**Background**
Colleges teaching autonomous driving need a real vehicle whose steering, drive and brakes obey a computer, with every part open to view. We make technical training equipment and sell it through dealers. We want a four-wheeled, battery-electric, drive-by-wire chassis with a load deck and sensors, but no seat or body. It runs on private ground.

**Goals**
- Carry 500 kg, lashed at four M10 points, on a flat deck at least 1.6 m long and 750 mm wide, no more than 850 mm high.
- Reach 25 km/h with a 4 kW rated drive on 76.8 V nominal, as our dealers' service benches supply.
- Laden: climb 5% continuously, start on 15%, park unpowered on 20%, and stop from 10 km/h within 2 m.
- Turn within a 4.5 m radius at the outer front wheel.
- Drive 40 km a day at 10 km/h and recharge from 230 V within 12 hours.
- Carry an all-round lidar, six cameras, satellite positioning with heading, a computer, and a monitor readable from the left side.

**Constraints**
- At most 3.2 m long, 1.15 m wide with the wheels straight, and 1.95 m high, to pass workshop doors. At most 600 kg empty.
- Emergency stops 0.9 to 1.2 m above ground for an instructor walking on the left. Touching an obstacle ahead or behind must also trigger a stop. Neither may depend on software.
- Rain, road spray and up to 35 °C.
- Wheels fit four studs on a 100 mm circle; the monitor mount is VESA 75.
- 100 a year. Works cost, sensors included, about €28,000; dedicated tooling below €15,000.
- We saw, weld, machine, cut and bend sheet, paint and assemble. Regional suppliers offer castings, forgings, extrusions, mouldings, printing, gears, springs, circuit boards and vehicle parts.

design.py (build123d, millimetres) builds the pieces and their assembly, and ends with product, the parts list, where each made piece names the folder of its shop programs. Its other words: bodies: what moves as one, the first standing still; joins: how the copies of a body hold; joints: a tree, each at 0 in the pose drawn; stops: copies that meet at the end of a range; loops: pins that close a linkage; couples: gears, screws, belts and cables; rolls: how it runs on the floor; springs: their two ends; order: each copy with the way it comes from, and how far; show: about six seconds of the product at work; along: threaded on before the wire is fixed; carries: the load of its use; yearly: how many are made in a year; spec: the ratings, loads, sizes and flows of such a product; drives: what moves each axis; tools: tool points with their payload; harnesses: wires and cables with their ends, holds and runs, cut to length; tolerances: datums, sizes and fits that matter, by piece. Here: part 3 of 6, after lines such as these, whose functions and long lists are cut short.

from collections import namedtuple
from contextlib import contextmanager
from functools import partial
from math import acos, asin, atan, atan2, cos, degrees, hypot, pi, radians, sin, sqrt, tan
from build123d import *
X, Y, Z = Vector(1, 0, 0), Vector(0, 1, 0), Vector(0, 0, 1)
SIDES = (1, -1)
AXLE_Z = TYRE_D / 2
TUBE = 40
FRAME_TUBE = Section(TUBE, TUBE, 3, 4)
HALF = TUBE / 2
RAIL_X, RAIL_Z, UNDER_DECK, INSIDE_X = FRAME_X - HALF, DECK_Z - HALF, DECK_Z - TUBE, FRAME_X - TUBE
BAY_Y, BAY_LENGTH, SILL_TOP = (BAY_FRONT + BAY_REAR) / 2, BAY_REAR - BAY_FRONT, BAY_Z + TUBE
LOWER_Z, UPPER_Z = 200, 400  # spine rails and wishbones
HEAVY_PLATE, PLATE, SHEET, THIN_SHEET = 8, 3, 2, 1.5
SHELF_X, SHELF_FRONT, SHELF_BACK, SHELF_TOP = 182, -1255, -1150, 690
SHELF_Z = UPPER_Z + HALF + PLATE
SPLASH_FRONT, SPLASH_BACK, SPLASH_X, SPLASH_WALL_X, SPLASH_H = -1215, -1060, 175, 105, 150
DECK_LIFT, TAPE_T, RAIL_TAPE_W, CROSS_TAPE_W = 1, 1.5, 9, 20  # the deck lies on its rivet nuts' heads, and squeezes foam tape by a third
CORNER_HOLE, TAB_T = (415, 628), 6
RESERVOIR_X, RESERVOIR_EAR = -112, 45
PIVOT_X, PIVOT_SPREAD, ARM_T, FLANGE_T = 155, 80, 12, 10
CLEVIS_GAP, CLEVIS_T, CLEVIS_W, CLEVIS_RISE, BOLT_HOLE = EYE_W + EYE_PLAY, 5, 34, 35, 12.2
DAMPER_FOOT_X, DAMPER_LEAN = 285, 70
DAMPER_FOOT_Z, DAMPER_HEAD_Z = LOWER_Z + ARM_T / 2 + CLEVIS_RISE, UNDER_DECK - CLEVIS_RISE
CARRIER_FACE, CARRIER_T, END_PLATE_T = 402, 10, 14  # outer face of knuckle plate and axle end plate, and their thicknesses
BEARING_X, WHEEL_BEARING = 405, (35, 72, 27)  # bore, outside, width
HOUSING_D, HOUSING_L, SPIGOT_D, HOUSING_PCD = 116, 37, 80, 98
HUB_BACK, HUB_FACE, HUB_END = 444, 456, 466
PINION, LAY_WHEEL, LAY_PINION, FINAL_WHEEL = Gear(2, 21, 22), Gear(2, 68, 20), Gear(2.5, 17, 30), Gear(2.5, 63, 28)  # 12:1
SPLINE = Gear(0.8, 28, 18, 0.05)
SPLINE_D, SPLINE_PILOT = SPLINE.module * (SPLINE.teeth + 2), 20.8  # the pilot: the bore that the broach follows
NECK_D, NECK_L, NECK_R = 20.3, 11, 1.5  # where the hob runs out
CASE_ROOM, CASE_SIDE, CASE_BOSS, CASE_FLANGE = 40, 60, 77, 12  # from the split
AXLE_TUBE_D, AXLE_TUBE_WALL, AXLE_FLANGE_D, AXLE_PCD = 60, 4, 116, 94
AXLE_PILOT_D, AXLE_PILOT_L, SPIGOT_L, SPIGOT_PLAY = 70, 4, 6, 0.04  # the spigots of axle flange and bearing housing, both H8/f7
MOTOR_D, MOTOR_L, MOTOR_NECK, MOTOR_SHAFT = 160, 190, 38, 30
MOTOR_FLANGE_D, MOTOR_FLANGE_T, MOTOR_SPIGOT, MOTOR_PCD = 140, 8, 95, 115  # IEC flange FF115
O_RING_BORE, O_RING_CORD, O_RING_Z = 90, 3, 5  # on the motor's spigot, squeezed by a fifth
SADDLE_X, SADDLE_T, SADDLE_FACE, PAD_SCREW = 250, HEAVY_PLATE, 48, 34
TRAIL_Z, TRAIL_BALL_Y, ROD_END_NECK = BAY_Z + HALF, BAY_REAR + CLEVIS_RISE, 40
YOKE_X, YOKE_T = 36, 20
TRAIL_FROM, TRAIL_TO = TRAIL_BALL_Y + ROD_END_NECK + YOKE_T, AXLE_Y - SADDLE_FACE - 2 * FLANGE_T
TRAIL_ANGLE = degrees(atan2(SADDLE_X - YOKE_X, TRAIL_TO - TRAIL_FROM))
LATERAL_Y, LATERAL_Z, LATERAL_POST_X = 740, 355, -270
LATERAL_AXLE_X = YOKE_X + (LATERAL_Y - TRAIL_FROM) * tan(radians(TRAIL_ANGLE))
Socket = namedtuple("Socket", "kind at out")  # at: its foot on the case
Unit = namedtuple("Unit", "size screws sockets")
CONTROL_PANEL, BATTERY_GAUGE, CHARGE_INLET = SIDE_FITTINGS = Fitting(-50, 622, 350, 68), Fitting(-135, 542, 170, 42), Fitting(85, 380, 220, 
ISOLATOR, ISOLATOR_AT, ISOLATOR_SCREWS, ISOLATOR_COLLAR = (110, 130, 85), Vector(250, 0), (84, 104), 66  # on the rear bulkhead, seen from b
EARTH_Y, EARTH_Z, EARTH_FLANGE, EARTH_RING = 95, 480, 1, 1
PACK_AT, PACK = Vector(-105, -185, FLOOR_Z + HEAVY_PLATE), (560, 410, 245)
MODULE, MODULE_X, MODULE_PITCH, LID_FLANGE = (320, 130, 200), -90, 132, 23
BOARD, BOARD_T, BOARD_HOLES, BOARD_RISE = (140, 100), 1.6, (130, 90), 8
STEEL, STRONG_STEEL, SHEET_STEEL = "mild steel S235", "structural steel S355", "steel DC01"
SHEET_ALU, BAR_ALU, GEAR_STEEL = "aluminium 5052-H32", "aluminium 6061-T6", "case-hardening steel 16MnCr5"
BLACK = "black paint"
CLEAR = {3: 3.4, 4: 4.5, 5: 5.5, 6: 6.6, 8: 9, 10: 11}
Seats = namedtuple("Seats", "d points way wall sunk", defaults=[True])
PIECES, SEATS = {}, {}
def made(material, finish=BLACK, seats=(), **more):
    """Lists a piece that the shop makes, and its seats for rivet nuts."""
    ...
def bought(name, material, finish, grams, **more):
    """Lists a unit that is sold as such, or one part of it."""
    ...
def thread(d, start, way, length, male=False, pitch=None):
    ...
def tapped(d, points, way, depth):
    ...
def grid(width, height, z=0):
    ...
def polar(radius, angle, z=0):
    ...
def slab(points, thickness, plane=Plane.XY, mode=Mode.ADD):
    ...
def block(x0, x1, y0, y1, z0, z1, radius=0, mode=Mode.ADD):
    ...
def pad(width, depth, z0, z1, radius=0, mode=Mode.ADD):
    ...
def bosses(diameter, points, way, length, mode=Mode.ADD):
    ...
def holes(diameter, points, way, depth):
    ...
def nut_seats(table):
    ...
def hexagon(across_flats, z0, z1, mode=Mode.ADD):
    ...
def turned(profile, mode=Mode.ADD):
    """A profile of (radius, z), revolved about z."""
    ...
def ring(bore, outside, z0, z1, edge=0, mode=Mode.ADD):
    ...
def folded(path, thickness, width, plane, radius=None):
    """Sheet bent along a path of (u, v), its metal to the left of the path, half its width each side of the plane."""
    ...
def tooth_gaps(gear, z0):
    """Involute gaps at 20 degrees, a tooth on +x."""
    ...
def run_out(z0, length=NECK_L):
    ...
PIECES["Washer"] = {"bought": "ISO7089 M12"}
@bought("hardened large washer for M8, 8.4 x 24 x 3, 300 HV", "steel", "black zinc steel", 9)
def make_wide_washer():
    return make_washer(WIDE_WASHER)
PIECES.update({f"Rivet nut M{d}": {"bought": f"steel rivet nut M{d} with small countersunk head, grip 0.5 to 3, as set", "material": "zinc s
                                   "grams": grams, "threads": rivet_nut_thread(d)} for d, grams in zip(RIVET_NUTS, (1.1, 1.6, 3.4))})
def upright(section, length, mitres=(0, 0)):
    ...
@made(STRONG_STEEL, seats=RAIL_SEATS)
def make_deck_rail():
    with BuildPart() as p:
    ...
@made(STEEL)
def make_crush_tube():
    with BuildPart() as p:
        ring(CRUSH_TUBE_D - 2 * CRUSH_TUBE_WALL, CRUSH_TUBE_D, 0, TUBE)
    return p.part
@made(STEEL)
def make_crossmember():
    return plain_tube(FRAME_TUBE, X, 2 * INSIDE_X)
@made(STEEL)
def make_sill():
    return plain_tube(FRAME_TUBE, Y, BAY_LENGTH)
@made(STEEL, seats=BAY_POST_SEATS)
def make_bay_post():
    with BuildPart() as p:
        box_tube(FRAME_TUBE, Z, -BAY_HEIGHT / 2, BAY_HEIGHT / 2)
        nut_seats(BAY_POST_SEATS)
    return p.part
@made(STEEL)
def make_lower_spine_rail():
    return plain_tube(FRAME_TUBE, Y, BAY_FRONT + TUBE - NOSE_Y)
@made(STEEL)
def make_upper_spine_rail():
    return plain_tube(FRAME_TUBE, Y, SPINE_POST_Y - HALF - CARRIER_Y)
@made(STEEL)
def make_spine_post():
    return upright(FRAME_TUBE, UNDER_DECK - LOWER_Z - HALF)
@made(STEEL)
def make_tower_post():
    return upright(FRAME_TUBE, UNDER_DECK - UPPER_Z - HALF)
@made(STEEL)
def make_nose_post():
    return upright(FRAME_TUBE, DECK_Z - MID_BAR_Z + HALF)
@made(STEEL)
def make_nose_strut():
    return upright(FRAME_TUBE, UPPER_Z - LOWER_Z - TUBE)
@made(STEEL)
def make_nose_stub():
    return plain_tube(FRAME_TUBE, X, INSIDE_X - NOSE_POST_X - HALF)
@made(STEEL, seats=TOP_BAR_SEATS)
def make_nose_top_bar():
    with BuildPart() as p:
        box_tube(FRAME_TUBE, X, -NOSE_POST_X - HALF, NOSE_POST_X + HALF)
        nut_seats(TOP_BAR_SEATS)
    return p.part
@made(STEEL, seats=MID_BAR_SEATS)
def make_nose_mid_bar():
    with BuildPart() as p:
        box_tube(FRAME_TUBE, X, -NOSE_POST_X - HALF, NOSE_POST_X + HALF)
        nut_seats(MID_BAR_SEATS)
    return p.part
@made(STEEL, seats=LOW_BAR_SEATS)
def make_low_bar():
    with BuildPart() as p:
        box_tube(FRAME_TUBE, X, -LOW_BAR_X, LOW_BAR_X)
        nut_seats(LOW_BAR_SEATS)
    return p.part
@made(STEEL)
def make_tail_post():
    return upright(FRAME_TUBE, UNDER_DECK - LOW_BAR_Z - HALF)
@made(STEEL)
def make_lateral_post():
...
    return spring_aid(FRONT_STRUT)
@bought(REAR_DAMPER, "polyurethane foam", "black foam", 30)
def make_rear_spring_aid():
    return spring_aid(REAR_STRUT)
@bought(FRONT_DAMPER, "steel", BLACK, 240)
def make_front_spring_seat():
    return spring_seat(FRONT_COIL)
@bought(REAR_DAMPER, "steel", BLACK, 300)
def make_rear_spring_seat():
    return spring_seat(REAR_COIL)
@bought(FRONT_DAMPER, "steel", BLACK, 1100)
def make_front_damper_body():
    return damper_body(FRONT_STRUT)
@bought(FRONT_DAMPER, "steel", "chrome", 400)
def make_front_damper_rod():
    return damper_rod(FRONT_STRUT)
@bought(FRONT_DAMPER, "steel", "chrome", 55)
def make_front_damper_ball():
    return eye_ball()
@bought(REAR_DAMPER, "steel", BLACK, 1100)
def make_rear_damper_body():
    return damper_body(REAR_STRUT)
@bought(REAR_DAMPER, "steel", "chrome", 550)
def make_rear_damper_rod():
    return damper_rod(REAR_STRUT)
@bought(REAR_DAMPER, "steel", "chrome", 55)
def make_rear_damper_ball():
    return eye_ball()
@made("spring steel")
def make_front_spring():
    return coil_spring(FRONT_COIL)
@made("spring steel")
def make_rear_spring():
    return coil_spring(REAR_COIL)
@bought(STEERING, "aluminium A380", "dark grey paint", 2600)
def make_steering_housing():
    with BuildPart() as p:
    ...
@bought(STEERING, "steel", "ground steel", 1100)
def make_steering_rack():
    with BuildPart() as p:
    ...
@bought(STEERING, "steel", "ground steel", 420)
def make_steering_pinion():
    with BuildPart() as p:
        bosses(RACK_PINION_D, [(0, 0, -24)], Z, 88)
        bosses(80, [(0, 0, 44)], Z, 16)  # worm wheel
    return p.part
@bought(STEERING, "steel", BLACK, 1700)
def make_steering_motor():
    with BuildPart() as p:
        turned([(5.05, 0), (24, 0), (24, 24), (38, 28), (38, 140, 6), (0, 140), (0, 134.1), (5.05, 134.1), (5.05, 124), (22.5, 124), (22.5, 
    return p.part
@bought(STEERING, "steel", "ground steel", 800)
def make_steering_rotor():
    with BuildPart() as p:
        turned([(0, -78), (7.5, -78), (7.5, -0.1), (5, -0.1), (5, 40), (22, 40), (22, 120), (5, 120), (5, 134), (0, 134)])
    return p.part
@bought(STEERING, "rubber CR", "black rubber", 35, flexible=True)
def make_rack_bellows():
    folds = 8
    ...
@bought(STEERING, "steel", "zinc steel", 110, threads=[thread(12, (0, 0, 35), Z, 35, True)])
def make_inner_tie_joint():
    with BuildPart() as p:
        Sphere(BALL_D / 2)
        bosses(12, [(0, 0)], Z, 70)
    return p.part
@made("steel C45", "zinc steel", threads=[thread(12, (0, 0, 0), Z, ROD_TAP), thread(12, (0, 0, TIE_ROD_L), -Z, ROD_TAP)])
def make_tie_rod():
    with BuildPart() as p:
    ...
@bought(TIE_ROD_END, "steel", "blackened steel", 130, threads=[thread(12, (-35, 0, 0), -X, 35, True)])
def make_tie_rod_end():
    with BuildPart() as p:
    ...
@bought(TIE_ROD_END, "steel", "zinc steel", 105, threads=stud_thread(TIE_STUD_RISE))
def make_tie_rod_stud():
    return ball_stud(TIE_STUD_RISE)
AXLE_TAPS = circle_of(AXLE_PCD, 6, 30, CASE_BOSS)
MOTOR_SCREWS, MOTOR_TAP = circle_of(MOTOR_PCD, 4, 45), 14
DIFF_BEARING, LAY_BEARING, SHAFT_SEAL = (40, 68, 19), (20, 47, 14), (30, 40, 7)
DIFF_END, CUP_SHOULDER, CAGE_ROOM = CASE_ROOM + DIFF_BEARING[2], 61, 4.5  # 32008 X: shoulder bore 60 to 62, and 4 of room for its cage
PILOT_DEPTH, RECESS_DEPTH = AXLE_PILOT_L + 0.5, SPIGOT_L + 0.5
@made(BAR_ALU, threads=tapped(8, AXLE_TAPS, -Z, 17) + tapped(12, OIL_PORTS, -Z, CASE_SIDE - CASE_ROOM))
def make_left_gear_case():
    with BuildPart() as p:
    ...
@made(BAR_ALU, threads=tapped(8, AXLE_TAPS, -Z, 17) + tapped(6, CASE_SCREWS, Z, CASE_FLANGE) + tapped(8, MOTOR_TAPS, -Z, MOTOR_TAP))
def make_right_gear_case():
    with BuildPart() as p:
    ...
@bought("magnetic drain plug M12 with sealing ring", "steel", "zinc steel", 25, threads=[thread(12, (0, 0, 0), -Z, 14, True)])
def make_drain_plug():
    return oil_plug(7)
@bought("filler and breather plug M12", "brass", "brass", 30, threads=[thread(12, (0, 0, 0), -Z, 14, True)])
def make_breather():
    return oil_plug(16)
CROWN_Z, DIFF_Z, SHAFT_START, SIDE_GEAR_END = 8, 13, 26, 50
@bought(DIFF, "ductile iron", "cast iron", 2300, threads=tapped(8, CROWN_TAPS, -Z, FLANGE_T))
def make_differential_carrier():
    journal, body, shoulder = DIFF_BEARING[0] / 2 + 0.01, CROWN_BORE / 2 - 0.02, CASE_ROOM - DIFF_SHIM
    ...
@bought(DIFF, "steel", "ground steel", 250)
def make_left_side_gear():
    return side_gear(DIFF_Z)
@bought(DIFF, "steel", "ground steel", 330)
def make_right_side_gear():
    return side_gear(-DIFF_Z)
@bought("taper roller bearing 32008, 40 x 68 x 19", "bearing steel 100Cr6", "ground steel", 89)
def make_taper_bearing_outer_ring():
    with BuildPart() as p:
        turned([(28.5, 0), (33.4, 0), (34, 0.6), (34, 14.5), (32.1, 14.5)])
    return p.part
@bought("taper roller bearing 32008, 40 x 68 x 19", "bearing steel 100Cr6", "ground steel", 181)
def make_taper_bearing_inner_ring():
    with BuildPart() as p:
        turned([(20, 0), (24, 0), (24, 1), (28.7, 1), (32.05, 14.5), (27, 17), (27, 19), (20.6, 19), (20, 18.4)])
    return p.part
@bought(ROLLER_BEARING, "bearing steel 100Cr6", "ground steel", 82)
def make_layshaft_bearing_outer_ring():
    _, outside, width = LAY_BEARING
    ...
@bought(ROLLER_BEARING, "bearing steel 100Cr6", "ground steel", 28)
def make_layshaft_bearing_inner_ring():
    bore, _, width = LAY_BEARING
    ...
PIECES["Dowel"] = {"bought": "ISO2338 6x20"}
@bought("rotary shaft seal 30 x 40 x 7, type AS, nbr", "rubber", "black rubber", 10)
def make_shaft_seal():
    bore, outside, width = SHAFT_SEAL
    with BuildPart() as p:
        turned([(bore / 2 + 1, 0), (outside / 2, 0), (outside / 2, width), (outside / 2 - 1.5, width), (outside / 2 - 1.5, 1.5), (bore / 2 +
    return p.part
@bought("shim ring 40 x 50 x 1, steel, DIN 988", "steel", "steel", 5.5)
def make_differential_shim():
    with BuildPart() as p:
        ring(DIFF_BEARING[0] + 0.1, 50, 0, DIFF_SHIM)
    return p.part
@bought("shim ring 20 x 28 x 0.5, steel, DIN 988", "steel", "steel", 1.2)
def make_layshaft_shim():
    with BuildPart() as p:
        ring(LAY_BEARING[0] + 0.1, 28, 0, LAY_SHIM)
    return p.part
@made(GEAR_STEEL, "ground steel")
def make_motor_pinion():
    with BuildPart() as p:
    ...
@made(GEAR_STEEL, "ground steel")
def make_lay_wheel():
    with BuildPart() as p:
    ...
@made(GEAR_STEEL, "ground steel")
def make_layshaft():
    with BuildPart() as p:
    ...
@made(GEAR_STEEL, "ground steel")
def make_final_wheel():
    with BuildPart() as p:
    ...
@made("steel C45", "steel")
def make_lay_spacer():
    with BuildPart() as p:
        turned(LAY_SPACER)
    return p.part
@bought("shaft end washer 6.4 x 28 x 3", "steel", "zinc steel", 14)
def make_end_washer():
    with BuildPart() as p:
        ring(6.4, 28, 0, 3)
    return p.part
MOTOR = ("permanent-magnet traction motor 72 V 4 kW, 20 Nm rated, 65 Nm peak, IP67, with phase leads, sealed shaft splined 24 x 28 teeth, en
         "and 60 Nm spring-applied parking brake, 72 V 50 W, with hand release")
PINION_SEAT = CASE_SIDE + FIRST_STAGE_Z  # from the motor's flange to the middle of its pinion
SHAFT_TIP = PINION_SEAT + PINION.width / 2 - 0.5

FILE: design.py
TERMINAL_BOX, TERMINAL_BOX_AT = (48, 88), Vector(0, 138, -82)  # its lid's seat
MOTOR_SOCKETS = {**{phase: Socket("gland", (TERMINAL_BOX[0] / 2, 122, TERMINAL_BOX_AT.Z + z), X) for phase, z in zip("UVW", (26, 0, -26))},
                 "signal": Socket("Deutsch 8", (-24, 120, -146), X)}
BRACKET_AT, BRACKET_SCREWS, TONGUE_Y, TONGUE_L = Vector(TERMINAL_BOX[0] / 2, 87, TERMINAL_BOX_AT.Z), [(-20, 0), (20, 0)], 21, 105
BRACKET_TAPS = [BRACKET_AT + Z * x for x, _ in BRACKET_SCREWS]

@made(STEEL)
def make_loom_bracket():
    with BuildPart() as p:
        folded([(-9, 0), (TONGUE_Y, 0), (TONGUE_Y, TONGUE_L)], TAB_T, 28, Plane.YZ)
        block(-28, 28, -9, 8, 0, TAB_T, 3)
        holes(CLEAR[5], BRACKET_SCREWS, Z, TAB_T)
    return p.part


def make_motor_seal():
    with BuildPart() as p:
        Torus((O_RING_BORE + O_RING_CORD) / 2, O_RING_CORD / 2)
    return p.part


PIECES["Motor seal"] = {"bought": f"ORING {O_RING_BORE}x{O_RING_CORD}", "material": "rubber NBR"}
ROTOR_FRONT, ROTOR_BACK = -MOTOR_NECK - 8, 16 - MOTOR_L


@bought(MOTOR, "aluminium and electrical steel", "aluminium", 11500, threads=tapped(5, BRACKET_TAPS, -X, 12))
def make_motor_stator():  # flange on z = 0, shaft toward +z
    r, spigot, flange, bore = MOTOR_D / 2, MOTOR_SPIGOT / 2 - 0.02, MOTOR_FLANGE_D / 2, MOTOR_SHAFT / 2 + 0.05
    with BuildPart() as p:
        turned([(bore, 10), (spigot - 0.5, 10), (spigot, 9.5), (spigot, 0), (flange, 0), (flange, -MOTOR_FLANGE_T), (44, -MOTOR_FLANGE_T, 2), (44, -MOTOR_NECK, 2),
                (r - 4, -MOTOR_NECK), (r, -MOTOR_NECK - 4), (r, -MOTOR_L), (12.55, -MOTOR_L), (12.55, ROTOR_BACK), (41, ROTOR_BACK), (41, ROTOR_FRONT), (bore, ROTOR_FRONT)])
        ring(O_RING_BORE + 0.2, MOTOR_SPIGOT + 1, O_RING_Z - 2, O_RING_Z + 2, mode=Mode.SUBTRACT)
        with BuildSketch(Plane.XY.offset(ROTOR_FRONT)):
            with PolarLocations(r, 24, 122, 308):
                Rectangle(18, 10)
        extrude(amount=ROTOR_BACK - ROTOR_FRONT, mode=Mode.SUBTRACT)  # cooling fins
        side = TERMINAL_BOX[0] / 2
        block(-side, side, 70, 104, -165, -MOTOR_NECK, 4)
        block(-side, side, 80, TERMINAL_BOX_AT.Y, -MOTOR_NECK - TERMINAL_BOX[1], -MOTOR_NECK)  # terminal box
        block(-44, -side, 64, 136, -165, -120, 4)
        sockets(MOTOR_SOCKETS)
        holes(CLEAR[8], MOTOR_SCREWS, -Z, MOTOR_FLANGE_T)
        holes(5, BRACKET_TAPS, -X, 12)
    return p.part


@bought(MOTOR, "aluminium", "aluminium", 70)
def make_motor_terminal_lid():  # with its gasket and four captive screws
    screw_heads = grid(TERMINAL_BOX[0] - 12, TERMINAL_BOX[1] - 12, 5)
    with BuildPart() as p:
        pad(TERMINAL_BOX[0] + 4, TERMINAL_BOX[1] + 4, 0, 5, 4)
        chamfer(p.edges().group_by(Axis.Z)[-1], 1.5)
        bosses(7, screw_heads, Z, 2.5)
        holes(3, screw_heads, Z, 2.5)
    return p.part


@bought(MOTOR, "steel", "ground steel", 5200, threads=[thread(6, (0, 0, SHAFT_TIP), -Z, 16)])
def make_motor_rotor():
    shoulder, r = PINION_SEAT - PINION.width / 2, MOTOR_SHAFT / 2
    with BuildPart() as p:
        turned([(0, SHAFT_TIP), (SPLINE_D / 2 - 1, SHAFT_TIP), (SPLINE_D / 2, SHAFT_TIP - 1), (SPLINE_D / 2, shoulder), (r, shoulder), (r, ROTOR_FRONT - 0.1),
                (18, ROTOR_FRONT - 0.1), (18, ROTOR_FRONT - 6), (40, ROTOR_FRONT - 6), (40, ROTOR_BACK + 6), (18, ROTOR_BACK + 6), (18, ROTOR_BACK + 0.1), (12.5, ROTOR_BACK + 0.1),
                (12.5, -MOTOR_L - 3), (62, -MOTOR_L - 3), (62, -MOTOR_L - 9), (0, -MOTOR_L - 9)])
        tooth_gaps(SPLINE._replace(width=SHAFT_TIP - shoulder), shoulder)
        holes(6, [(0, 0, SHAFT_TIP)], -Z, 16)
    return p.part


BRAKE_L, RELEASE_T, RELEASE_W, RELEASE_SWING, RELEASE_PIN_D, RELEASE_PIN_R = 77, 6, 18, 35, 8, 66


@bought(MOTOR, "steel", BLACK, 6800)
def make_parking_brake():  # with the encoder under its cap, and two stop pins for the release lever
    cap, beside = -BRAKE_L - RELEASE_T - 0.1, degrees(asin((RELEASE_W + RELEASE_PIN_D) / 2 / RELEASE_PIN_R))
    with BuildPart() as p:
        turned([(64, 0), (82.5, 0), (82.5, -BRAKE_L, 4), (30, -BRAKE_L), (30, cap), (34, cap), (34, cap - 6, 3), (0, cap - 6), (0, -9.3), (64, -9.3)])
        bosses(RELEASE_PIN_D, [polar(RELEASE_PIN_R, angle, -BRAKE_L) for angle in (-beside, RELEASE_SWING + beside)], -Z, RELEASE_T)
    return p.part


@bought(MOTOR, "steel", "zinc steel", 230)
def make_release_lever():
    with BuildPart() as p:
        block(0, 170, -RELEASE_W / 2, RELEASE_W / 2, -RELEASE_T, 0, 8)
        bosses(80, [(0, 0)], -Z, RELEASE_T)
        holes(60.1, [(0, 0)], -Z, RELEASE_T)
    return p.part


SHAFT_SHOULDER, SHAFT_END, HUB_SPLINE_END = BEARING_X - THRUST_COLLAR_L, HUB_END + AXLE_NUT_H + 3, HUB_END - 6
INNER_NECK_Z, OUTER_NECK_Z = SHAFT_START + SPLINE.width, BEARING_X - 1
SHAFT_SPLINES = [(SPLINE._replace(width=z1 - z0), z0) for z0, z1 in ((SHAFT_START, INNER_NECK_Z + NECK_R), (OUTER_NECK_Z + NECK_L - NECK_R, HUB_SPLINE_END))]
HALF_SHAFT = [(0, SHAFT_START), (SPLINE_D / 2 - 1, SHAFT_START), (SPLINE_D / 2, SHAFT_START + 1), (SPLINE_D / 2, DIFF_END - 3), (SHAFT_SEAL[0] / 2, DIFF_END + 1),
              (SHAFT_SEAL[0] / 2, SHAFT_SHOULDER), (SPLINE_D / 2, SHAFT_SHOULDER), (SPLINE_D / 2, HUB_SPLINE_END - 2), (AXLE_THREAD / 2, HUB_SPLINE_END),
              (AXLE_THREAD / 2, SHAFT_END - 1.5), (AXLE_THREAD / 2 - 1.5, SHAFT_END), (0, SHAFT_END)]


@made("alloy steel 42CrMo4", "blackened steel", threads=[thread(AXLE_THREAD, (0, 0, HUB_END - 3), Z, SHAFT_END - HUB_END + 3, True, AXLE_PITCH)])
def make_half_shaft():
    with BuildPart() as p:
        turned(HALF_SHAFT)
        run_out(INNER_NECK_Z)
        run_out(OUTER_NECK_Z)
        for spline, z in SHAFT_SPLINES:
            tooth_gaps(spline, z)
    return p.part


# The tube is socketed in flange and end plate; their faces, spigot and recess are machined once all is welded, so that the wheel bearing lies on the differential's axis.
AXLE_TUBE_FROM, END_PLATE_BACK = CASE_BOSS + 2, CARRIER_FACE - END_PLATE_T
AXLE_TUBE_L = END_PLATE_BACK + 6 - AXLE_TUBE_FROM


@made(STRONG_STEEL)
def make_axle_tube():
    with BuildPart() as p:
        ring(AXLE_TUBE_D - 2 * AXLE_TUBE_WALL, AXLE_TUBE_D, 0, AXLE_TUBE_L)
    return p.part


TUBE_HOLE = AXLE_TUBE_D + 0.3


@made(STRONG_STEEL)
def make_axle_flange():  # z points to the gear case
    with BuildPart() as p:
        ring(TUBE_HOLE, AXLE_FLANGE_D, 0, FLANGE_T)
        ring(TUBE_HOLE, AXLE_PILOT_D - SPIGOT_PLAY, 0, FLANGE_T + AXLE_PILOT_L)
        chamfer(p.edges().group_by(Axis.Z)[-1].sort_by(SortBy.RADIUS)[-1], 0.5)
        holes(CLEAR[8], [q[:2] for q in AXLE_TAPS], Z, FLANGE_T)
    return p.part


@made(STRONG_STEEL)
def make_axle_end_plate():
    with BuildPart() as p:
        hub_carrier([(66, -67, 50), (66, 67, 50)], TUBE_HOLE, END_PLATE_T)
        holes(SPIGOT_D, [(0, 0, END_PLATE_T)], -Z, RECESS_DEPTH)
    return p.part


SADDLE_DROP = TRAIL_Z - AXLE_Z


@made(STRONG_STEEL)
def make_saddle_cheek():  # cut down to a lug at the damper's eye, so that the damper's tube is free to lean as the axle rolls
    lug_end, lug_top = DAMPER_LEAN + 20, DAMPER_FOOT_Z - AXLE_Z + 18
    with BuildPart() as p:
        slab([(-SADDLE_FACE, SADDLE_DROP - 40), (lug_end, SADDLE_DROP - 20, 16), (lug_end, lug_top, 16), (46, lug_top, 6), (40, 44, 36), (-SADDLE_FACE, 44, 36)], SADDLE_T)
        holes(TUBE_HOLE, [(0, 0)], Z, SADDLE_T)
        holes(BOLT_HOLE, [(DAMPER_LEAN, DAMPER_FOOT_Z - AXLE_Z)], Z, SADDLE_T)
    return p.part


PAD_SCREWS = [(0, s * PAD_SCREW) for s in SIDES]


@made(STRONG_STEEL, threads=tapped(10, PAD_SCREWS, Z, FLANGE_T))
def make_saddle_face():
    with BuildPart() as p:
        pad(72, 100, 0, FLANGE_T, 8)
        holes(10, PAD_SCREWS, Z, FLANGE_T)
    return p.part


@made(STRONG_STEEL)
def make_trailing_arm_pad():
    with BuildPart() as p:
        pad(72, 100, 0, FLANGE_T, 8)
        holes(CLEAR[10], PAD_SCREWS, Z, FLANGE_T)
    return p.part

@made(STEEL)
def make_trailing_arm():
    return upright(FRAME_TUBE, hypot(SADDLE_X - YOKE_X, TRAIL_TO - TRAIL_FROM), (TRAIL_ANGLE, TRAIL_ANGLE))


YOKE_W, YOKE_H, TEE_SCREW_X = 132, 50, 20
TEE_TAPS = [(TEE_SCREW_X, 0, -YOKE_H / 2)]


@made(STRONG_STEEL, threads=tapped(6, TEE_TAPS, Z, 12))
def make_trailing_arm_yoke():
    with BuildPart() as p:
        Box(YOKE_W, YOKE_T, YOKE_H)
        holes(6, TEE_TAPS, Z, 12)
        holes(5, TEE_TAPS, Z, 15)
    return p.part


AXLE_EYE_D, AXLE_BUSH_D = 52, 36
AXLE_BUSH = "sealed suspension ball bush 12 x 36 x 20 / 44, flanged"


@made(STRONG_STEEL)
def make_axle_eye():  # welded to the yoke, it takes the axle's thrust and wind-up; x points to the tail
    with BuildPart() as p:
        bosses(AXLE_EYE_D, [(0, 0)], Z, YOKE_T)
        block(0, ROD_END_NECK, -20, 20, 0, YOKE_T)
        fillet(p.edges().filter_by(Axis.Z).group_by(Axis.X)[-2], 10)
        holes(AXLE_BUSH_D, [(0, 0)], Z, YOKE_T)
    return p.part


@bought(AXLE_BUSH, "steel", "zinc steel", 95)
def make_axle_bush_shell():
    r, half = AXLE_BUSH_D / 2 + 0.025, YOKE_T / 2
    with BuildPart() as p:
        turned([(9, -7), (14, -half), (r - 1, -half), (r, 1 - half), (r, half), (r + 2, half), (r + 2, half + 2), (15, half + 2), (9, 7)])
        Sphere(EYE_BALL_D / 2 + 0.05, mode=Mode.SUBTRACT)
    return p.part


@bought(AXLE_BUSH, "bearing steel", "chrome", 55)
def make_axle_bush_ball():
    return eye_ball()


@made(STEEL)
def make_lateral_riser():
    return upright(FRAME_TUBE, LATERAL_Z - CLEVIS_RISE - TRAIL_Z - HALF)


LATERAL_L, LATERAL_AF = round(LATERAL_AXLE_X - LATERAL_POST_X - 2 * ROD_END_NECK), 24


@made("steel C45", "zinc steel", threads=[thread(16, (0, 0, 0), Z, 30), thread(16, (0, 0, LATERAL_L), -Z, 30)])
def make_lateral_rod():
    with BuildPart() as p:
        hexagon(LATERAL_AF, 0, LATERAL_L)
        for z, way in ((0, Z), (LATERAL_L, -Z)):
            holes(16, [(0, 0, z)], way, 30)
            holes(14, [(0, 0, z)], way, 36)
    return p.part


ROD_END = "rod end M16, male, bore 12, with misalignment spacers 44 wide"


@bought(ROD_END, "steel", "zinc steel", 150, threads=[thread(16, (0, 0, 26), Z, 38, True)])
def make_rod_end_body():
    with BuildPart() as p:
        turned([(0, 14), (7, 14), (7, 22), (8, 26), (8, 63), (7, 64), (0, 64)])
        eye(0)
    return p.part


@bought(ROD_END, "bearing steel", "chrome", 55)
def make_rod_end_ball():
    return eye_ball()


# ---------------------------------------------------------------- Electrical units

EAR, SOCKET_RISE, STUD_PAD = 14, 12, 6
PLUG_FACES = {"Deutsch 2": (11, 16), "Deutsch 3": (15.5, 16), "Deutsch 4": (15.5, 16), "Deutsch 6": (20, 16), "Deutsch 8": (24.5, 16), "Superseal 2": (14, 13),
              "SB50": (35.5, 16), "SB175": (54, 25), "M12 power": (18, 18),
              "RJ45": (13.5, 13), "HDMI": (20, 10), "USB-A": (16, 8), "JST XH 11": (30, 6), "M12": (15, 15), "M8": (11, 11), "SMA": (8, 8), "barrel": (10, 10)}
PACK_PLUG, BRANCH_PLUG = "SB175", "M12 power"  # pack voltage has these two shrouded kinds to itself: neither fits a 12 V or 24 V socket


def socket_row(socket):
    return Y if abs(socket.out.X) else X


def sockets(table):
    """A housing for each plug, a stud for each ring terminal, a gland or boss for each lead or hose."""
    for socket in table.values():
        if socket.kind.startswith("ring"):
            bosses(16, [socket.at], socket.out, STUD_PAD)
            bosses(6, [socket.at], socket.out, STUD_PAD + 12)
        elif socket.kind == "gland":
            with BuildSketch(Plane(socket.at, z_dir=socket.out)) as nut:
                RegularPolygon(10, 6, major_radius=False)
            extrude(nut.sketch, SOCKET_RISE - 4)
            bosses(18, [socket.at], socket.out, SOCKET_RISE)
        elif socket.kind in ("fitting", "lead"):
            bosses(13, [socket.at], socket.out, SOCKET_RISE)
        else:
            w, h = PLUG_FACES.get(socket.kind) or PLUG_FACES[socket.kind.split()[0]]
            foot = Plane(socket.at, socket_row(socket), socket.out)
            with BuildSketch(foot) as housing:
                RectangleRounded(w + 4, h + 4, 2)
            extrude(housing.sketch, SOCKET_RISE)
            with BuildSketch(foot.offset(SOCKET_RISE)) as mouth:
                Rectangle(w + 0.6, h + 0.6)
            extrude(mouth.sketch, -1, mode=Mode.SUBTRACT)


def unit(size, screws, **table):
    """A cased unit with an ear at each end of x, and two or four M5 screws."""
    w, d, _ = size
    return Unit(size, grid(w + EAR, d - 24) if screws == 4 else [(s * (w + EAR) / 2, 0, 0) for s in SIDES], {name: Socket(*entry) for name, entry in table.items()})


def unit_case(u, fins=0):
    w, d, h = u.size
    pad(w + 2 * EAR, d, 0, PLATE, 4)
    pad(w, d, 0, h, 6)
    if fins:
        with BuildSketch(Plane.XY.offset(PLATE + 3)) as gaps:
            with GridLocations((w - 30) / (fins - 1), d, fins, 2):
                Rectangle(6, 16)
        extrude(gaps.sketch, h - 16, mode=Mode.SUBTRACT)
    holes(CLEAR[5], u.screws, Z, PLATE)
    sockets(u.sockets)


def cased(u, fins=0):
    with BuildPart() as p:
        unit_case(u, fins)
    return p.part


# On the bay's floor
INVERTER = unit((200, 130, 75), 4, plus=("ring M6", (-12, -25, 75), Z), minus=("ring M6", (-12, 10, 75), Z), U=("ring M6", (-62, -40, 75), Z), V=("ring M6", (-62, -12, 75), Z),
                W=("ring M6", (-62, 16, 75), Z), control=("Deutsch 6", (75, 48, 75), Z), motor=("Deutsch 8", (62, -50, 75), Z))
CONTACTOR_BOX = unit((220, 130, 110), 4, pack=(PACK_PLUG, (55, -35, 110), Z), plus=("gland", (-110, -30, 82), -X), minus=("gland", (-110, 5, 82), -X),
                     nose=(BRANCH_PLUG, (10, 35, 110), Z), computer=(BRANCH_PLUG, (50, 35, 110), Z), charger=(BRANCH_PLUG, (90, 35, 110), Z),
                     coil=("Deutsch 6", (-30, -35, 110), Z))
CHARGER = unit((160, 110, 70), 4, mains=("Deutsch 3", (0, 0, 70), Z), out=(BRANCH_PLUG, (-55, 15, 70), Z))
COMPUTER_SUPPLY = unit((150, 90, 50), 2, feed=(BRANCH_PLUG, (-55, 20, 50), Z), out=("Deutsch 4", (-55, -20, 50), Z))
FUSE_BOX = unit((150, 90, 45), 2, converter=("SB50", (-22, -22, 45), Z), steering=("SB50", (22, -22, 45), Z), brake=("Deutsch 2", (62, -22, 45), Z),
                battery=("SB50", (-20, 22, 45), Z), logic=("Superseal 2", (-62, -22, 45), Z))
UNIT_X = 290
FLOOR_UNITS = {"Contactor box": (CONTACTOR_BOX, (60, 175)), "Charger": (CHARGER, (UNIT_X, 195)),
               "Computer supply": (COMPUTER_SUPPLY, (UNIT_X, 70)), "Fuse box": (FUSE_BOX, (UNIT_X, -180))}
INVERTER_AT, TERMINAL_COVER_SCREWS = Vector(-200, 170, SILL_TOP), [(-37, y, INVERTER.size[2]) for y in (-46, 22)]
SINK_L, SINK_BASE, FINS, FIN_PITCH, FIN_H, FIN_ROOT, FIN_TIP = 170, 12, 16, 18, 42, 5, 2.5
SINK_SCREWS = [(k * 7 * FIN_PITCH, s * 76, 0) for k in (-1, 0, 1) for s in SIDES]
AUX_BATTERY, AUX_AT, CONTROLLER_AT = (151, 98, 95), Vector(UNIT_X, -50), Vector(UNIT_X, -330)
AUX_SOCKETS = {"plus": Socket("ring M6", (-55, -34, 95), Z), "minus": Socket("ring M6", (15, -34, 95), Z)}
AUX_POCKET = [size + 2 for size in AUX_BATTERY[:2]]
STRAP_SCREWS, PAD_T, PAD_GAP = [(s * 92, 0) for s in SIDES], 3, 2
CONTROLLER_SCREWS = [(s * 83, 0) for s in SIDES]
LUG_X, LUG_H, MODULE_YS = MODULE[0] / 2 + 9, 8, (-MODULE_PITCH, 0, MODULE_PITCH)
GUIDE, GUIDE_L, GUIDE_X, GUIDE_PLAY = 25, 590, -20, 1.5  # the pack's guides: angle 25 x 25 x 3
GUIDE_Y, GUIDE_STOP, SKID_SCREW = PACK[1] / 2 + GUIDE_PLAY + GUIDE, 13, -PACK[0] / 2 - 8
PACK_SCREWS, PACK_STOPS = [(SKID_SCREW, y) for y in MODULE_YS], [(GUIDE_X, s * (GUIDE_Y - GUIDE_STOP)) for s in SIDES]
FLOOR_MIDDLE = Vector(0, BAY_Y)
FLOOR_HOLES = {size: [Vector(*tuple(at)[:2], PLATE) + Vector(q) - FLOOR_MIDDLE for at, points in groups for q in points] for size, groups in {
    3: [(CONTROLLER_AT, grid(*BOARD_HOLES))],
    5: [(CONTROLLER_AT, CONTROLLER_SCREWS), *((at, u.screws) for u, at in FLOOR_UNITS.values())],
    6: [(PACK_AT, PACK_SCREWS + PACK_STOPS)]}.items()}
FLOOR_SEATS = [Seats(size, FLOOR_HOLES[size], -Z, PLATE) for size in (5, 6)]


@made(STEEL, seats=FLOOR_SEATS, threads=tapped(3, FLOOR_HOLES[3], -Z, PLATE))
def make_bay_floor():  # it laps the sills and crossmembers, and is seam-welded to them
    side, post, sink = RAIL_X + 10, BAY_LENGTH / 2 - TUBE - 0.5, Vector(INVERTER_AT.X, INVERTER_AT.Y) - FLOOR_MIDDLE
    with BuildPart() as p:
        pad(2 * INSIDE_X - 1, BAY_LENGTH - TUBE, 0, PLATE, 3)
        block(-side, side, -post, post, 0, PLATE, 3)
        with BuildSketch(Location(sink)):
            RectangleRounded(INVERTER.size[0] + 2 * EAR + 4, INVERTER.size[1] + 4, 6)
        extrude(amount=PLATE, mode=Mode.SUBTRACT)
        holes(CLEAR[5], [sink + q for q in SINK_SCREWS], Z, PLATE)
        holes(3, FLOOR_HOLES[3], -Z, PLATE)
        nut_seats(FLOOR_SEATS)
    return p.part


# Bedded on sealant under the floor, with the inverter on its back in thermal paste: 0.27 m2 of fins take 200 W at about 25 K at 10 km/h
@made("aluminium 6063-T6", "black anodised aluminium", threads=tapped(5, INVERTER.screws + SINK_SCREWS, -Z, SINK_BASE))
def make_heat_sink():
    half = ((FINS - 1) * FIN_PITCH + FIN_ROOT) / 2
    with BuildPart() as p:
        with BuildSketch(Plane.XZ):
            Rectangle(2 * half, SINK_BASE, align=(Align.CENTER, Align.MAX))
            with Locations((0, -SINK_BASE)):
                with GridLocations(FIN_PITCH, 1, FINS, 1):
                    Polygon((FIN_ROOT / 2, 0), (-FIN_ROOT / 2, 0), (-FIN_TIP / 2, -FIN_H), (FIN_TIP / 2, -FIN_H), align=None)
        extrude(amount=SINK_L / 2, both=True)
        holes(5, INVERTER.screws + SINK_SCREWS, -Z, SINK_BASE)
    return p.part


TRACTION_INVERTER = "traction inverter 72 V, 80 A rated, 250 A peak, CAN, with terminal cover; its enable input feeds gate drive and brake output"


@bought(TRACTION_INVERTER, "aluminium", "aluminium", 2900, threads=tapped(4, TERMINAL_COVER_SCREWS, -Z, 9))
def make_inverter():
    with BuildPart() as p:
        unit_case(INVERTER, 14)
        holes(4, TERMINAL_COVER_SCREWS, -Z, 9)
    return p.part


@bought(TRACTION_INVERTER, "PC V0", "#e8741c plastic", 70)
def make_terminal_cover():  # over all five studs; only the insulated cables pass its notches
    top, (x0, x1, y0, y1), high = INVERTER.size[2], (-92, 18, -56, 32), 26
    with BuildPart() as p:
        block(x0, x1, y0, y1, top, top + high, 5)
        fillet(p.edges().group_by(Axis.Z)[-1], 2)
        block(x0 + SHEET, x1 - SHEET, y0 + SHEET, y1 - SHEET, top, top + high - SHEET, 3, Mode.SUBTRACT)
        for names, wall in (("UVW", x0), (("plus", "minus"), x1 - SHEET)):
            for _, y, _ in (INVERTER.sockets[name].at for name in names):
                slab([(y - 5.5, top), (y + 5.5, top), (y + 5.5, top + 17, 5), (y - 5.5, top + 17, 5)], SHEET, Plane.YZ.offset(wall), Mode.SUBTRACT)
        bosses(13, TERMINAL_COVER_SCREWS, Z, high)
        holes(9, [Vector(q) + Z * PLATE for q in TERMINAL_COVER_SCREWS], Z, high)
        holes(CLEAR[4], TERMINAL_COVER_SCREWS, Z, PLATE)
    return p.part


@bought("sealed contactor box 100 V with output leads: 125 A fuse, precharge, 200 A contactor with mirror contact; 15 A charger fuse; "
        "30 A relay ahead of two 15 A branch fuses; 12 V coils", "PA6-GF30 V0", "dark grey plastic", 2600)
def make_contactor_box():
    with BuildPart() as p:
        unit_case(CONTACTOR_BOX)
        block(-100, -15, 0, 55, 110, 114, 6)  # lid over the fuses
    return p.part


PACK_ISOLATOR = "enclosed two-pole battery isolator 110 V DC 160 A, IP66, with leads and padlockable rotary handle"
ISOLATOR_SOCKETS = {f"{side} {pole}": Socket("gland", (-ISOLATOR[0] / 2, y, z), -X) for side, y in (("pack", 45), ("box", 0)) for pole, z in (("plus", -60), ("minus", -25))}
ISOLATOR_FACE, ISOLATOR_CAM = 6, (-12, -6)


@bought(PACK_ISOLATOR, "PC V0", "dark grey plastic", 1100, threads=tapped(5, grid(*ISOLATOR_SCREWS), -Z, 12))
def make_isolator():  # its handle stands outside the bay, ahead of the right rear wheel
    (w, h, d), (low, high) = ISOLATOR, ISOLATOR_CAM
    with BuildPart() as p:
        pad(w, h, -d, 0, 8)
        bosses(ISOLATOR_COLLAR, [(0, 0)], Z, ISOLATOR_FACE)
        holes(20.1, [(0, 0, low - 0.1)], Z, d)
        block(-4, 24, -4, 24, low - 0.1, high + 0.1, mode=Mode.SUBTRACT)  # a quarter turn for the handle's cam
        holes(5, grid(*ISOLATOR_SCREWS), -Z, 12)
        sockets(ISOLATOR_SOCKETS)
    return p.part


@bought(PACK_ISOLATOR, "PA6", "red plastic", 60)
def make_isolator_handle():
    face, (low, high) = ISOLATOR_FACE + 0.1, ISOLATOR_CAM
    with BuildPart() as p:
        turned([(0, low), (10, low), (10, face), (32, face), (31, face + 8), (0, face + 8)])
        block(0, 22, -4, 4, low, high)
        block(-7, 7, -30, 30, face, face + 30, 5)
        holes(8.5, [(-7, 18, face + 19)], X, 14)  # for a padlock
    return p.part


@bought("on-board charger 230 V to 87.6 V, 10 A, earthed case", "aluminium", "aluminium", 2200)
def make_charger():
    return cased(CHARGER, 11)


@bought("isolated converter 72 V to 24 V, 600 W, two outputs fused at 10 A", "aluminium", "aluminium", 1100)
def make_computer_supply():
    return cased(COMPUTER_SUPPLY, 10)


@bought("blade fuse box 12 V: 60 A battery, 60 A converter, 50 A steering, 25 A brake, 5 A logic", "PA6-GF30 V0", "black plastic", 380)
def make_fuse_box():
    return cased(FUSE_BOX)


@bought("sealed lead battery 12 V 12 Ah", "ABS", "dark grey plastic", 3700)
def make_auxiliary_battery():
    with BuildPart() as p:
        pad(*AUX_BATTERY[:2], 0, AUX_BATTERY[2], 5)
        fillet(p.edges().group_by(Axis.Z)[-1], 3)
        sockets(AUX_SOCKETS)
    return p.part


@made(STEEL, threads=tapped(5, STRAP_SCREWS, Z, HEAVY_PLATE))
def make_battery_frame():
    w, d, _ = AUX_BATTERY
    with BuildPart() as p:
        pad(w + 53, d + 24, 0, HEAVY_PLATE, 8)
        pad(*AUX_POCKET, 0, HEAVY_PLATE, 3, Mode.SUBTRACT)
        holes(5, STRAP_SCREWS, Z, HEAVY_PLATE)
    return p.part


@made(SHEET_STEEL)
def make_battery_strap():
    side, high, toe = AUX_BATTERY[0] / 2 + 1, AUX_BATTERY[2] + PAD_GAP - HEAVY_PLATE, STRAP_SCREWS[0][0] + 9
    with BuildPart() as p:
        folded([(-toe, 0), (-side, 0), (-side, high), (side, high), (side, 0), (toe, 0)], SHEET, 30, Plane.XZ)
        holes(CLEAR[5], STRAP_SCREWS, Z, SHEET)
    return p.part


@bought("self-adhesive closed-cell foam tape 25 x 3, cut to 140", "EPDM foam", "black foam", 2)
def make_battery_pad():  # the strap squeezes it by a third
    return foam_strip(140, 25, PAD_T)


@bought("self-adhesive closed-cell foam tape 8 x 1.5, cut to 495", "EPDM foam", "black foam", 1)
def make_battery_band():  # lines the frame, and takes up the tolerance of the battery's case
    w, d = AUX_POCKET
    with BuildPart() as p:
        pad(w, d, 0, HEAVY_PLATE, 3)
        pad(w - 2 * TAPE_T, d - 2 * TAPE_T, 0, HEAVY_PLATE, 3 - TAPE_T, Mode.SUBTRACT)
    return p.part


CONNECTOR_ROW = 36  # the board's two rows of sockets, from its middle
CHASSIS_BUS, COMMAND_BUS = (["CAN1_H", "CAN1_L", "KEY", "GND"], ["CAN2_H", "CAN2_L", "KEY", "GND"])
BOARD_PLUGS = {"J1": ["VBAT", "GND"], "J2": [*CHASSIS_BUS, "SAFE", "GND"], "J3": ["+12V", "STOP_A", "+12V", "STOP_B"], "J4": ["EDGE_F", "GND"],
               "J5": ["STANDBY", "KEY", "LOOP_A", "HOLD_A", "LOOP_B", "HOLD_B", "+12V", "READY"], "J6": [*CHASSIS_BUS, "SAFE", "GND"],
               "J7": ["STOP_A", "FLAP", "STOP_B", "LOOP_B"], "J8": ["EDGE_R", "GND"],
               "J9": ["SAFE", "COIL_LOW", "+12V", "GND", "MIRROR", "GND", "FLAP", "LOOP_A"], "J10": [*COMMAND_BUS, *COMMAND_BUS, "+12V", "WARN"]}
RELAY_BAY = (22, 62, -24, 24, 38)  # x, y and height of the room that the board's two relays take


@made("FR4", "green")
def make_controller_board():
    with BuildPart() as p:
        pad(*BOARD, 0, BOARD_T)
        holes(3.2, grid(*BOARD_HOLES), Z, BOARD_T)
    return p.part


@bought("board spacer M3 x 8 with stud, brass", "brass", "brass", 1.7,
        threads=[thread(3, (0, 0, 0), -Z, 6, True), thread(3, (0, 0, BOARD_RISE), -Z, 6)])
def make_board_standoff():
    with BuildPart() as p:
        hexagon(5.5, 0, BOARD_RISE)
        bosses(3, [(0, 0)], -Z, 6)
        holes(3, [(0, 0, BOARD_RISE)], -Z, 6)
    return p.part


@made("PA12", "black plastic")
def make_controller_cover():
    (w, d), high = BOARD, 25
    with BuildPart() as p:
        pad(w + 9, d + 9, 0, high, 4)
        fillet(p.edges().group_by(Axis.Z)[-1], 2)
        pad(2 * CONTROLLER_SCREWS[0][0] + 16, 24, 0, PLATE, 5)
        x0, x1, y0, y1, top = RELAY_BAY
        block(x0 - 2.5, x1 + 2.5, y0 - 2.5, y1 + 2.5, 0, top + 2.5, 4)
        block(x0, x1, y0, y1, 0, top, 1.5, Mode.SUBTRACT)
        pad(w + 4, d + 4, 0, high - 2.5, 1.5, Mode.SUBTRACT)
        for s in SIDES:
            block(-60, 60, s * CONNECTOR_ROW - 9, s * CONNECTOR_ROW + 9, 0, high, 2, Mode.SUBTRACT)
        holes(CLEAR[5], CONTROLLER_SCREWS, Z, PLATE)
    return p.part


# Traction battery
LINK, TERMINAL_X, TERMINAL_Z = MODULE_PITCH / 2, 140, MODULE[2] + 8
MODULE_TERMINALS = [(TERMINAL_X, s * LINK / 2, TERMINAL_Z) for s in SIDES]
MODULE_SOCKETS = {"cells": Socket("JST XH 11", (60, 0, MODULE[2] + 22), X)}
MANAGER_X = 175
MANAGER_TERMINALS = [(MODULE_X + TERMINAL_X + LINK - MANAGER_X, s * (MODULE_PITCH + LINK / 2), TERMINAL_Z) for s in SIDES]
MANAGER_TAPS = [(0, s * MODULE_PITCH / 2, 0) for s in SIDES]
TURRET, TURRET_TOP = (70, 320), PACK[2] + 10
MANAGER_SOCKETS = {"out": Socket(PACK_PLUG, (0, 110, TURRET_TOP), Z), "can": Socket("Deutsch 4", (0, 20, TURRET_TOP), Z),
                   **{f"cells{k}": Socket("JST XH 11", (-TURRET[0] / 2, y, MODULE[2] + 22), -X) for k, y in enumerate(MODULE_YS)}}
LID_SCREWS = [(x, s * (PACK[1] / 2 + 11), 0) for x in (-250, 0, 250) for s in SIDES]
LID_NUTS = [(x, y, PACK[2]) for x, y, _ in LID_SCREWS]
TRAY_SEATS = [Seats(4, LID_NUTS, -Z, SHEET)]
SKID_W, SKID_TAPS = 30, [(MODULE_X + s * LUG_X, 0, 0) for s in SIDES]
KEEPER_T, HANDLE_SCREWS = 5, [(s * 80, 70, 0) for s in SIDES]
LID_GAP = 1.2  # over the end walls, so that the lid seats on the tray's flanges whatever bends and coat add


@made(SHEET_STEEL, seats=TRAY_SEATS)
def make_battery_tray():
    length, side, top = PACK[0], PACK[1] / 2, PACK[2] - SHEET
    with BuildPart() as p:
        folded([(-side - LID_FLANGE, top), (-side, top), (-side, 0), (side, 0), (side, top), (side + LID_FLANGE, top)], SHEET, length, Plane.YZ)
        holes(CLEAR[6], [(MODULE_X + s * LUG_X, y) for s in SIDES for y in MODULE_YS] + [(MANAGER_X, y) for _, y, _ in MANAGER_TAPS], Z, SHEET)
        nut_seats(TRAY_SEATS)
    return p.part


@made(SHEET_STEEL)
def make_battery_end_wall():
    side = PACK[1] / 2 - SHEET
    with BuildPart() as p:
        block(-side, side, 0, PACK[2] - SHEET - LID_GAP, 0, SHEET, SHEET + 0.5)
    return p.part


@made(SHEET_STEEL)
def make_battery_handle_wall():
    with BuildPart() as p:
        add(make_battery_end_wall())
        holes(CLEAR[6], HANDLE_SCREWS, Z, SHEET)
    return p.part


@bought("steel bow handle 160 x 46, 12 across, M6", "steel", "zinc steel", 190, threads=tapped(6, HANDLE_SCREWS, Z, 12))
def make_battery_handle():
    a, b = map(Vector, HANDLE_SCREWS)
    with BuildPart() as p:
        with BuildLine() as bow:
            FilletPolyline(a, a + Z * 40, b + Z * 40, b, radius=18)
        with BuildSketch(Plane(a)) as rod:
            Circle(6)
        sweep(rod.sketch, bow.wire())
        holes(6, HANDLE_SCREWS, Z, 12)
    return p.part


@made(STEEL, threads=tapped(6, SKID_TAPS, Z, HEAVY_PLATE))
def make_battery_skid():  # it runs the way the pack slides, and both its ends are ramped
    outer, inner = SKID_SCREW - 18, PACK[0] / 2
    with BuildPart() as p:
        slab([(outer + HEAVY_PLATE, 0), (inner - HEAVY_PLATE, 0), (inner, HEAVY_PLATE), (outer, HEAVY_PLATE)], SKID_W, Plane.XZ.offset(-SKID_W / 2))
        holes(6, SKID_TAPS, Z, HEAVY_PLATE)
        holes(CLEAR[6], [(SKID_SCREW, 0)], Z, HEAVY_PLATE)
    return p.part


@made(STEEL)
def make_battery_keeper():  # runs under a guide, so that the pack can't tip, and meets the stop screw there when the pack is 235 out
    with BuildPart() as p:
        slab([(-20, 0), (25, 0), (15, 20, 4), (-20, 20, 2)], KEEPER_T, Plane.XY.offset(-KEEPER_T / 2))
    return p.part


SHOULDER_D, SHOULDER_HOLE = 8, 8.5


@bought("shoulder screw ISO 7379 8 x 25, M6", "steel", "blackened steel", 16, threads=[thread(6, (0, 0, -GUIDE), -Z, 11, True)])
def make_shoulder_screw():  # the pack's stop: its shoulder stands on the floor's rivet nut and passes the guide
    with BuildPart() as p:
        turned([(0, 5.5), (6, 5.5), (6.5, 5), (6.5, 0), (SHOULDER_D / 2, 0), (SHOULDER_D / 2, -GUIDE), (3, -GUIDE), (3, -GUIDE - 10.4), (2.4, -GUIDE - 11), (0, -GUIDE - 11)])
        hexagon(4, 2.2, 5.5, Mode.SUBTRACT)
    return p.part


@made(STEEL)
def make_battery_guide():  # it stands on one leg; the mitres of the other lead the pack in
    end = GUIDE_L / 2
    with BuildPart() as p:
        slab([(-end, 0), (end, 0), (end - GUIDE, GUIDE), (GUIDE - end, GUIDE)], GUIDE)
        block(-end, end, PLATE, GUIDE, PLATE, GUIDE, mode=Mode.SUBTRACT)
        holes(SHOULDER_HOLE, [(0, GUIDE_STOP)], Z, PLATE)
    return p.part


@made(SHEET_ALU)
def make_battery_lid():
    w, d = TURRET[0] / 2 + 1, TURRET[1] / 2 + 1
    with BuildPart() as p:
        pad(PACK[0], PACK[1] + 2 * LID_FLANGE, 0, SHEET, 4)
        block(MANAGER_X - w, MANAGER_X + w, -d, d, 0, SHEET, 7, Mode.SUBTRACT)
        holes(CLEAR[4], LID_SCREWS, Z, SHEET)
    return p.part


@bought("lithium iron phosphate module 8S, 25.6 V 105 Ah, with thermistor", "aluminium", "#2d5fa8 plastic", 17000, threads=tapped(6, MODULE_TERMINALS, -Z, 12))
def make_battery_module():
    w, d, h = MODULE
    with BuildPart() as p:
        pad(w, d, 0, h, 4)
        pad(2 * LUG_X + 16, 40, 0, LUG_H, 5)
        with BuildSketch():
            with GridLocations(37, d, 9, 2):  # the joints between its cells
                Rectangle(2, 4)
        extrude(amount=h, mode=Mode.SUBTRACT)
        block(20, 60, -22, 22, h, h + 30, 3)
        bosses(18, MODULE_TERMINALS, -Z, TERMINAL_Z - h)
        holes(6, MODULE_TERMINALS, -Z, 12)
        holes(CLEAR[6], [(s * LUG_X, 0) for s in SIDES], Z, LUG_H)
        sockets(MODULE_SOCKETS)
    return p.part


@bought("battery management and protection unit 24S, 150 A, with fuse, shunt, three thermistor inputs and CAN", "PA6-GF30 V0", "black plastic", 3200,
        threads=tapped(6, MANAGER_TERMINALS, -Z, 12) + tapped(6, MANAGER_TAPS, Z, 12))
def make_battery_manager():
    with BuildPart() as p:
        pad(146, 360, 0, MODULE[2], 6)
        pad(*TURRET, 0, TURRET_TOP, 6)
        bosses(18, MANAGER_TERMINALS, -Z, TERMINAL_Z - MODULE[2])
        holes(6, MANAGER_TERMINALS, -Z, 12)
        holes(6, MANAGER_TAPS, Z, 12)
        sockets(MANAGER_SOCKETS)
    return p.part


@made("copper", "tin")
def make_busbar():
    with BuildPart() as p:
        pad(LINK + 22, 20, 0, PLATE, 4)
        holes(CLEAR[6], [(s * LINK / 2, 0) for s in SIDES], Z, PLATE)
    return p.part


# In the nose
CONVERTER_Z, BRAKE_UNIT_Y = 610, -1205
CONVERTER = unit((320, 66, 62), 2, feed=(BRANCH_PLUG, (118, -8, 78), -X), out=("gland", (118, -33, 40), -Y))
BRAKE_UNIT = unit((128, 84, 70), 4, left=("fitting", (64, -14, 48), X), right=("fitting", (-64, -14, 48), -X), rear=("fitting", (64, 12, 22), X),
                  store=("fitting", (-64, 12, 22), -X), tank=("fitting", (-52, -25, 70), Z), power=("Deutsch 2", (-22, -12, 70), Z), can=("Deutsch 6", (64, 12, 55), X))
ACCUMULATOR, ACCUMULATOR_AT = unit((170, 70, 14), 4, port=("fitting", (-85, 0, 46), -X)), Vector(50, -1150, LOWER_Z + HALF + PLATE)
SPLASH_SEATS = [Seats(5, [(ACCUMULATOR_AT.X + x, ACCUMULATOR_AT.Y - SPLASH_BACK + y, PLATE) for x, y, _ in ACCUMULATOR.screws], -Z, PLATE)]
TEE_SOCKETS = {"feed": Socket("fitting", (0, -10, -8), -Y), "left": Socket("fitting", (TEE_SCREW_X + 12, 0, -8), X), "right": Socket("fitting", (-12, 0, -8), -X)}
SHELF_SEATS = [Seats(5, [(x, BRAKE_UNIT_Y - SHELF_BACK + y, PLATE) for x, y, _ in BRAKE_UNIT.screws], -Z, PLATE),
               Seats(5, [(x, -PLATE, CONVERTER_Z - SHELF_Z + PLATE) for x, _, _ in CONVERTER.screws], Y, PLATE)]
RESERVOIR_SOCKETS = {"out": Socket("fitting", (0, 20, -55), -Z)}


@made(STEEL, seats=SHELF_SEATS)
def make_nose_shelf():
    with BuildPart() as p:
        folded([(SHELF_FRONT - SHELF_BACK, 0), (0, 0), (0, SHELF_TOP - SHELF_Z)], PLATE, 2 * SHELF_X, Plane.YZ)
        nut_seats(SHELF_SEATS)
    return p.part


@bought("isolated converter 72 V to 13.8 V, 50 A, with output leads", "aluminium", BLACK, 2100)
def make_converter():
    w, d, h = CONVERTER.size
    with BuildPart() as p:
        unit_case(CONVERTER._replace(sockets={"out": CONVERTER.sockets["out"]}))
        with BuildSketch(Plane.XY.offset(h)):
            with Locations((-25, 0)):
                with GridLocations(1, 12, 1, 4):
                    Rectangle(w - 80, 6)
        extrude(amount=-8, mode=Mode.SUBTRACT)
        block(6 - w / 2, w / 2 - 6, d / 2 - 9, d / 2, h, h + 5)  # rib, with the lid's screw
        bosses(8, [(0, d / 2 - 4.5, h)], Z, 8)
    return p.part


@bought("isolated converter 72 V to 13.8 V, 50 A, with output leads", "aluminium", "aluminium", 150)
def make_converter_header():
    with BuildPart() as p:
        block(118, 190, -32, 14, 62, 94, 4)
        block(134, 142, -24, 6, 90, 94, 2, Mode.SUBTRACT)
        holes(10, [(168, -12, 94)], -Z, 4)
        sockets({"feed": CONVERTER.sockets["feed"]})
    return p.part


@bought("electro-hydraulic brake unit 12 V, two circuits, 10 MPa, CAN; it applies the accumulator's pressure unless its release input is live", "aluminium", "#55575a paint", 2600)
def make_brake_unit():
    with BuildPart() as p:
        unit_case(BRAKE_UNIT)
        bosses(56, [(25, 5, 70)], Z, 36)  # pump motor
    return p.part


@made(STEEL, seats=SPLASH_SEATS)
def make_splash_plate():
    front = SPLASH_FRONT - SPLASH_BACK
    with BuildPart() as p:
        folded([(front, 0), (0, 0), (0, SPLASH_H)], PLATE, 2 * SPLASH_WALL_X, Plane.YZ)
        block(-SPLASH_X, SPLASH_X, front, -20, 0, PLATE, 12)
        nut_seats(SPLASH_SEATS)
    return p.part


@bought("brake pressure accumulator 0.25 l, 16 MPa, on its foot", "steel", BLACK, 1700)
def make_brake_accumulator():
    length, port = ACCUMULATOR.size[0], ACCUMULATOR.sockets["port"]
    with BuildPart() as p:
        bosses(72, [port.at], X, length)
        fillet(p.edges().filter_by(GeomType.CIRCLE), 18)
        unit_case(ACCUMULATOR)
    return p.part


@bought("brake line tee M10 x 1", "brass", "brass", 110)
def make_brake_tee():
    with BuildPart() as p:
        block(-12, TEE_SCREW_X + 12, -10, 10, -16, 0, 3)
        holes(CLEAR[6], [(TEE_SCREW_X, 0)], -Z, 16)
        sockets(TEE_SOCKETS)
    return p.part


@bought("brake fluid reservoir 0.3 l with cap", "PP", "#e6e2b8 plastic", 380)
def make_brake_reservoir():
    with BuildPart() as p:
        block(-34, 34, 0, 80, -55, 14, 6)  # it reaches back under the cage's base bar
        block(-RESERVOIR_EAR - 9, RESERVOIR_EAR + 9, 0, PLATE, -10, 10)
        bosses(28, [(0, 16, 14)], Z, 8)
        bosses(34, [(0, 16, 22)], Z, 18)
        fillet(p.edges().sort_by(Axis.Z)[-1], 4)
        holes(CLEAR[5], [(s * RESERVOIR_EAR, 0, 0) for s in SIDES], Y, PLATE)
        sockets(RESERVOIR_SOCKETS)
    return p.part


# In the bay's side
FITTING_DEPTH, LENS_X = 30, 85
PANEL_SOCKETS = {"switches": Socket("Deutsch 8", (-100, 0, -FITTING_DEPTH), -Z)}
GAUGE_SOCKETS = {"can": Socket("Deutsch 4", (0, 0, -FITTING_DEPTH), -Z)}
INLET_SOCKETS = {"mains": Socket("lead", (60, 35, -FITTING_DEPTH), -Z), "flap": Socket("Deutsch 2", (-60, 35, -FITTING_DEPTH), -Z)}


def side_fitting(fitting, table):
    pad(fitting.w, fitting.h, 0, SHEET, 5)
    pad(fitting.w - 2 * FITTING_EAR, fitting.h - 10, -FITTING_DEPTH, 0, 3)
    holes(CLEAR[4], [(s * (fitting.w / 2 - 8), 0) for s in SIDES], Z, SHEET)
    sockets(table)


@bought("control panel 12 V with key switch, two-pole reset buttons and ready lamp", "ABS", "black plastic", 420)
def make_control_panel():
    with BuildPart() as p:
        side_fitting(CONTROL_PANEL, PANEL_SOCKETS)
        bosses(30, [(x, 0, SHEET) for x in (-120, -55, 10)], Z, 4)
        bosses(20, [(x, 0, SHEET) for x in (-55, 10)], Z, 7)
        block(-122, -118, -11, 11, SHEET, 16, 1)
        holes(22, [(LENS_X, 0, SHEET)], -Z, 10)
    return p.part


@bought("control panel 12 V with key switch, two-pole reset buttons and ready lamp", "PC", "#58d68a plastic", 12)
def make_ready_lens():
    with BuildPart() as p:
        turned([(0, -9), (11, -9), (11, 0), (14, 0), (14, 10, 6), (0, 10)])
    return p.part


@bought("battery gauge 12 V, CAN", "ABS", "black plastic", 120)
def make_battery_gauge():
    with BuildPart() as p:
        side_fitting(BATTERY_GAUGE, GAUGE_SOCKETS)
        pad(120, 24, 1, SHEET, 2, Mode.SUBTRACT)
    return p.part


@bought("charging inlet 230 V with flap and flap switch, 6.3 A fuse, lead and two earth tails", "ABS V0", "#2a2a2c plastic", 450)
def make_charge_inlet():
    with BuildPart() as p:
        side_fitting(CHARGE_INLET, INLET_SOCKETS)
        pad(180, 112, SHEET, 5, 8)
        block(20, 50, -46, 46, 5, 12, 6)
    return p.part


@bought("earthing weld stud M6 x 16 with 14 flange, steel 4.8, copper plated", STEEL, "copper plated steel", 4, threads=[thread(6, (0, 0, 2), Z, 14, True)])
def make_earth_stud():  # masked from the coat
    with BuildPart() as p:
        bosses(14, [(0, 0)], Z, EARTH_FLANGE)
        bosses(6, [(0, 0)], Z, 16)
    return p.part


# On the cage
NAVIGATOR = unit((140, 100, 45), 2, front=("SMA", (15, -50, 22), -Y), rear=("SMA", (-10, -50, 22), -Y), data=("M12 8", (-40, -50, 22), -Y))
ROUTER = unit((120, 90, 35), 2, data=("RJ45", (-20, -45, 18), -Y), aerial=("SMA", (30, -45, 18), -Y))
RECEIVER = unit((80, 70, 32), 2, can=("Deutsch 4", (0, -35, 17), -Y))
BEACON = unit((36, 50, 12), 2, lamp=("lead", (0, -25, 9), -Y))
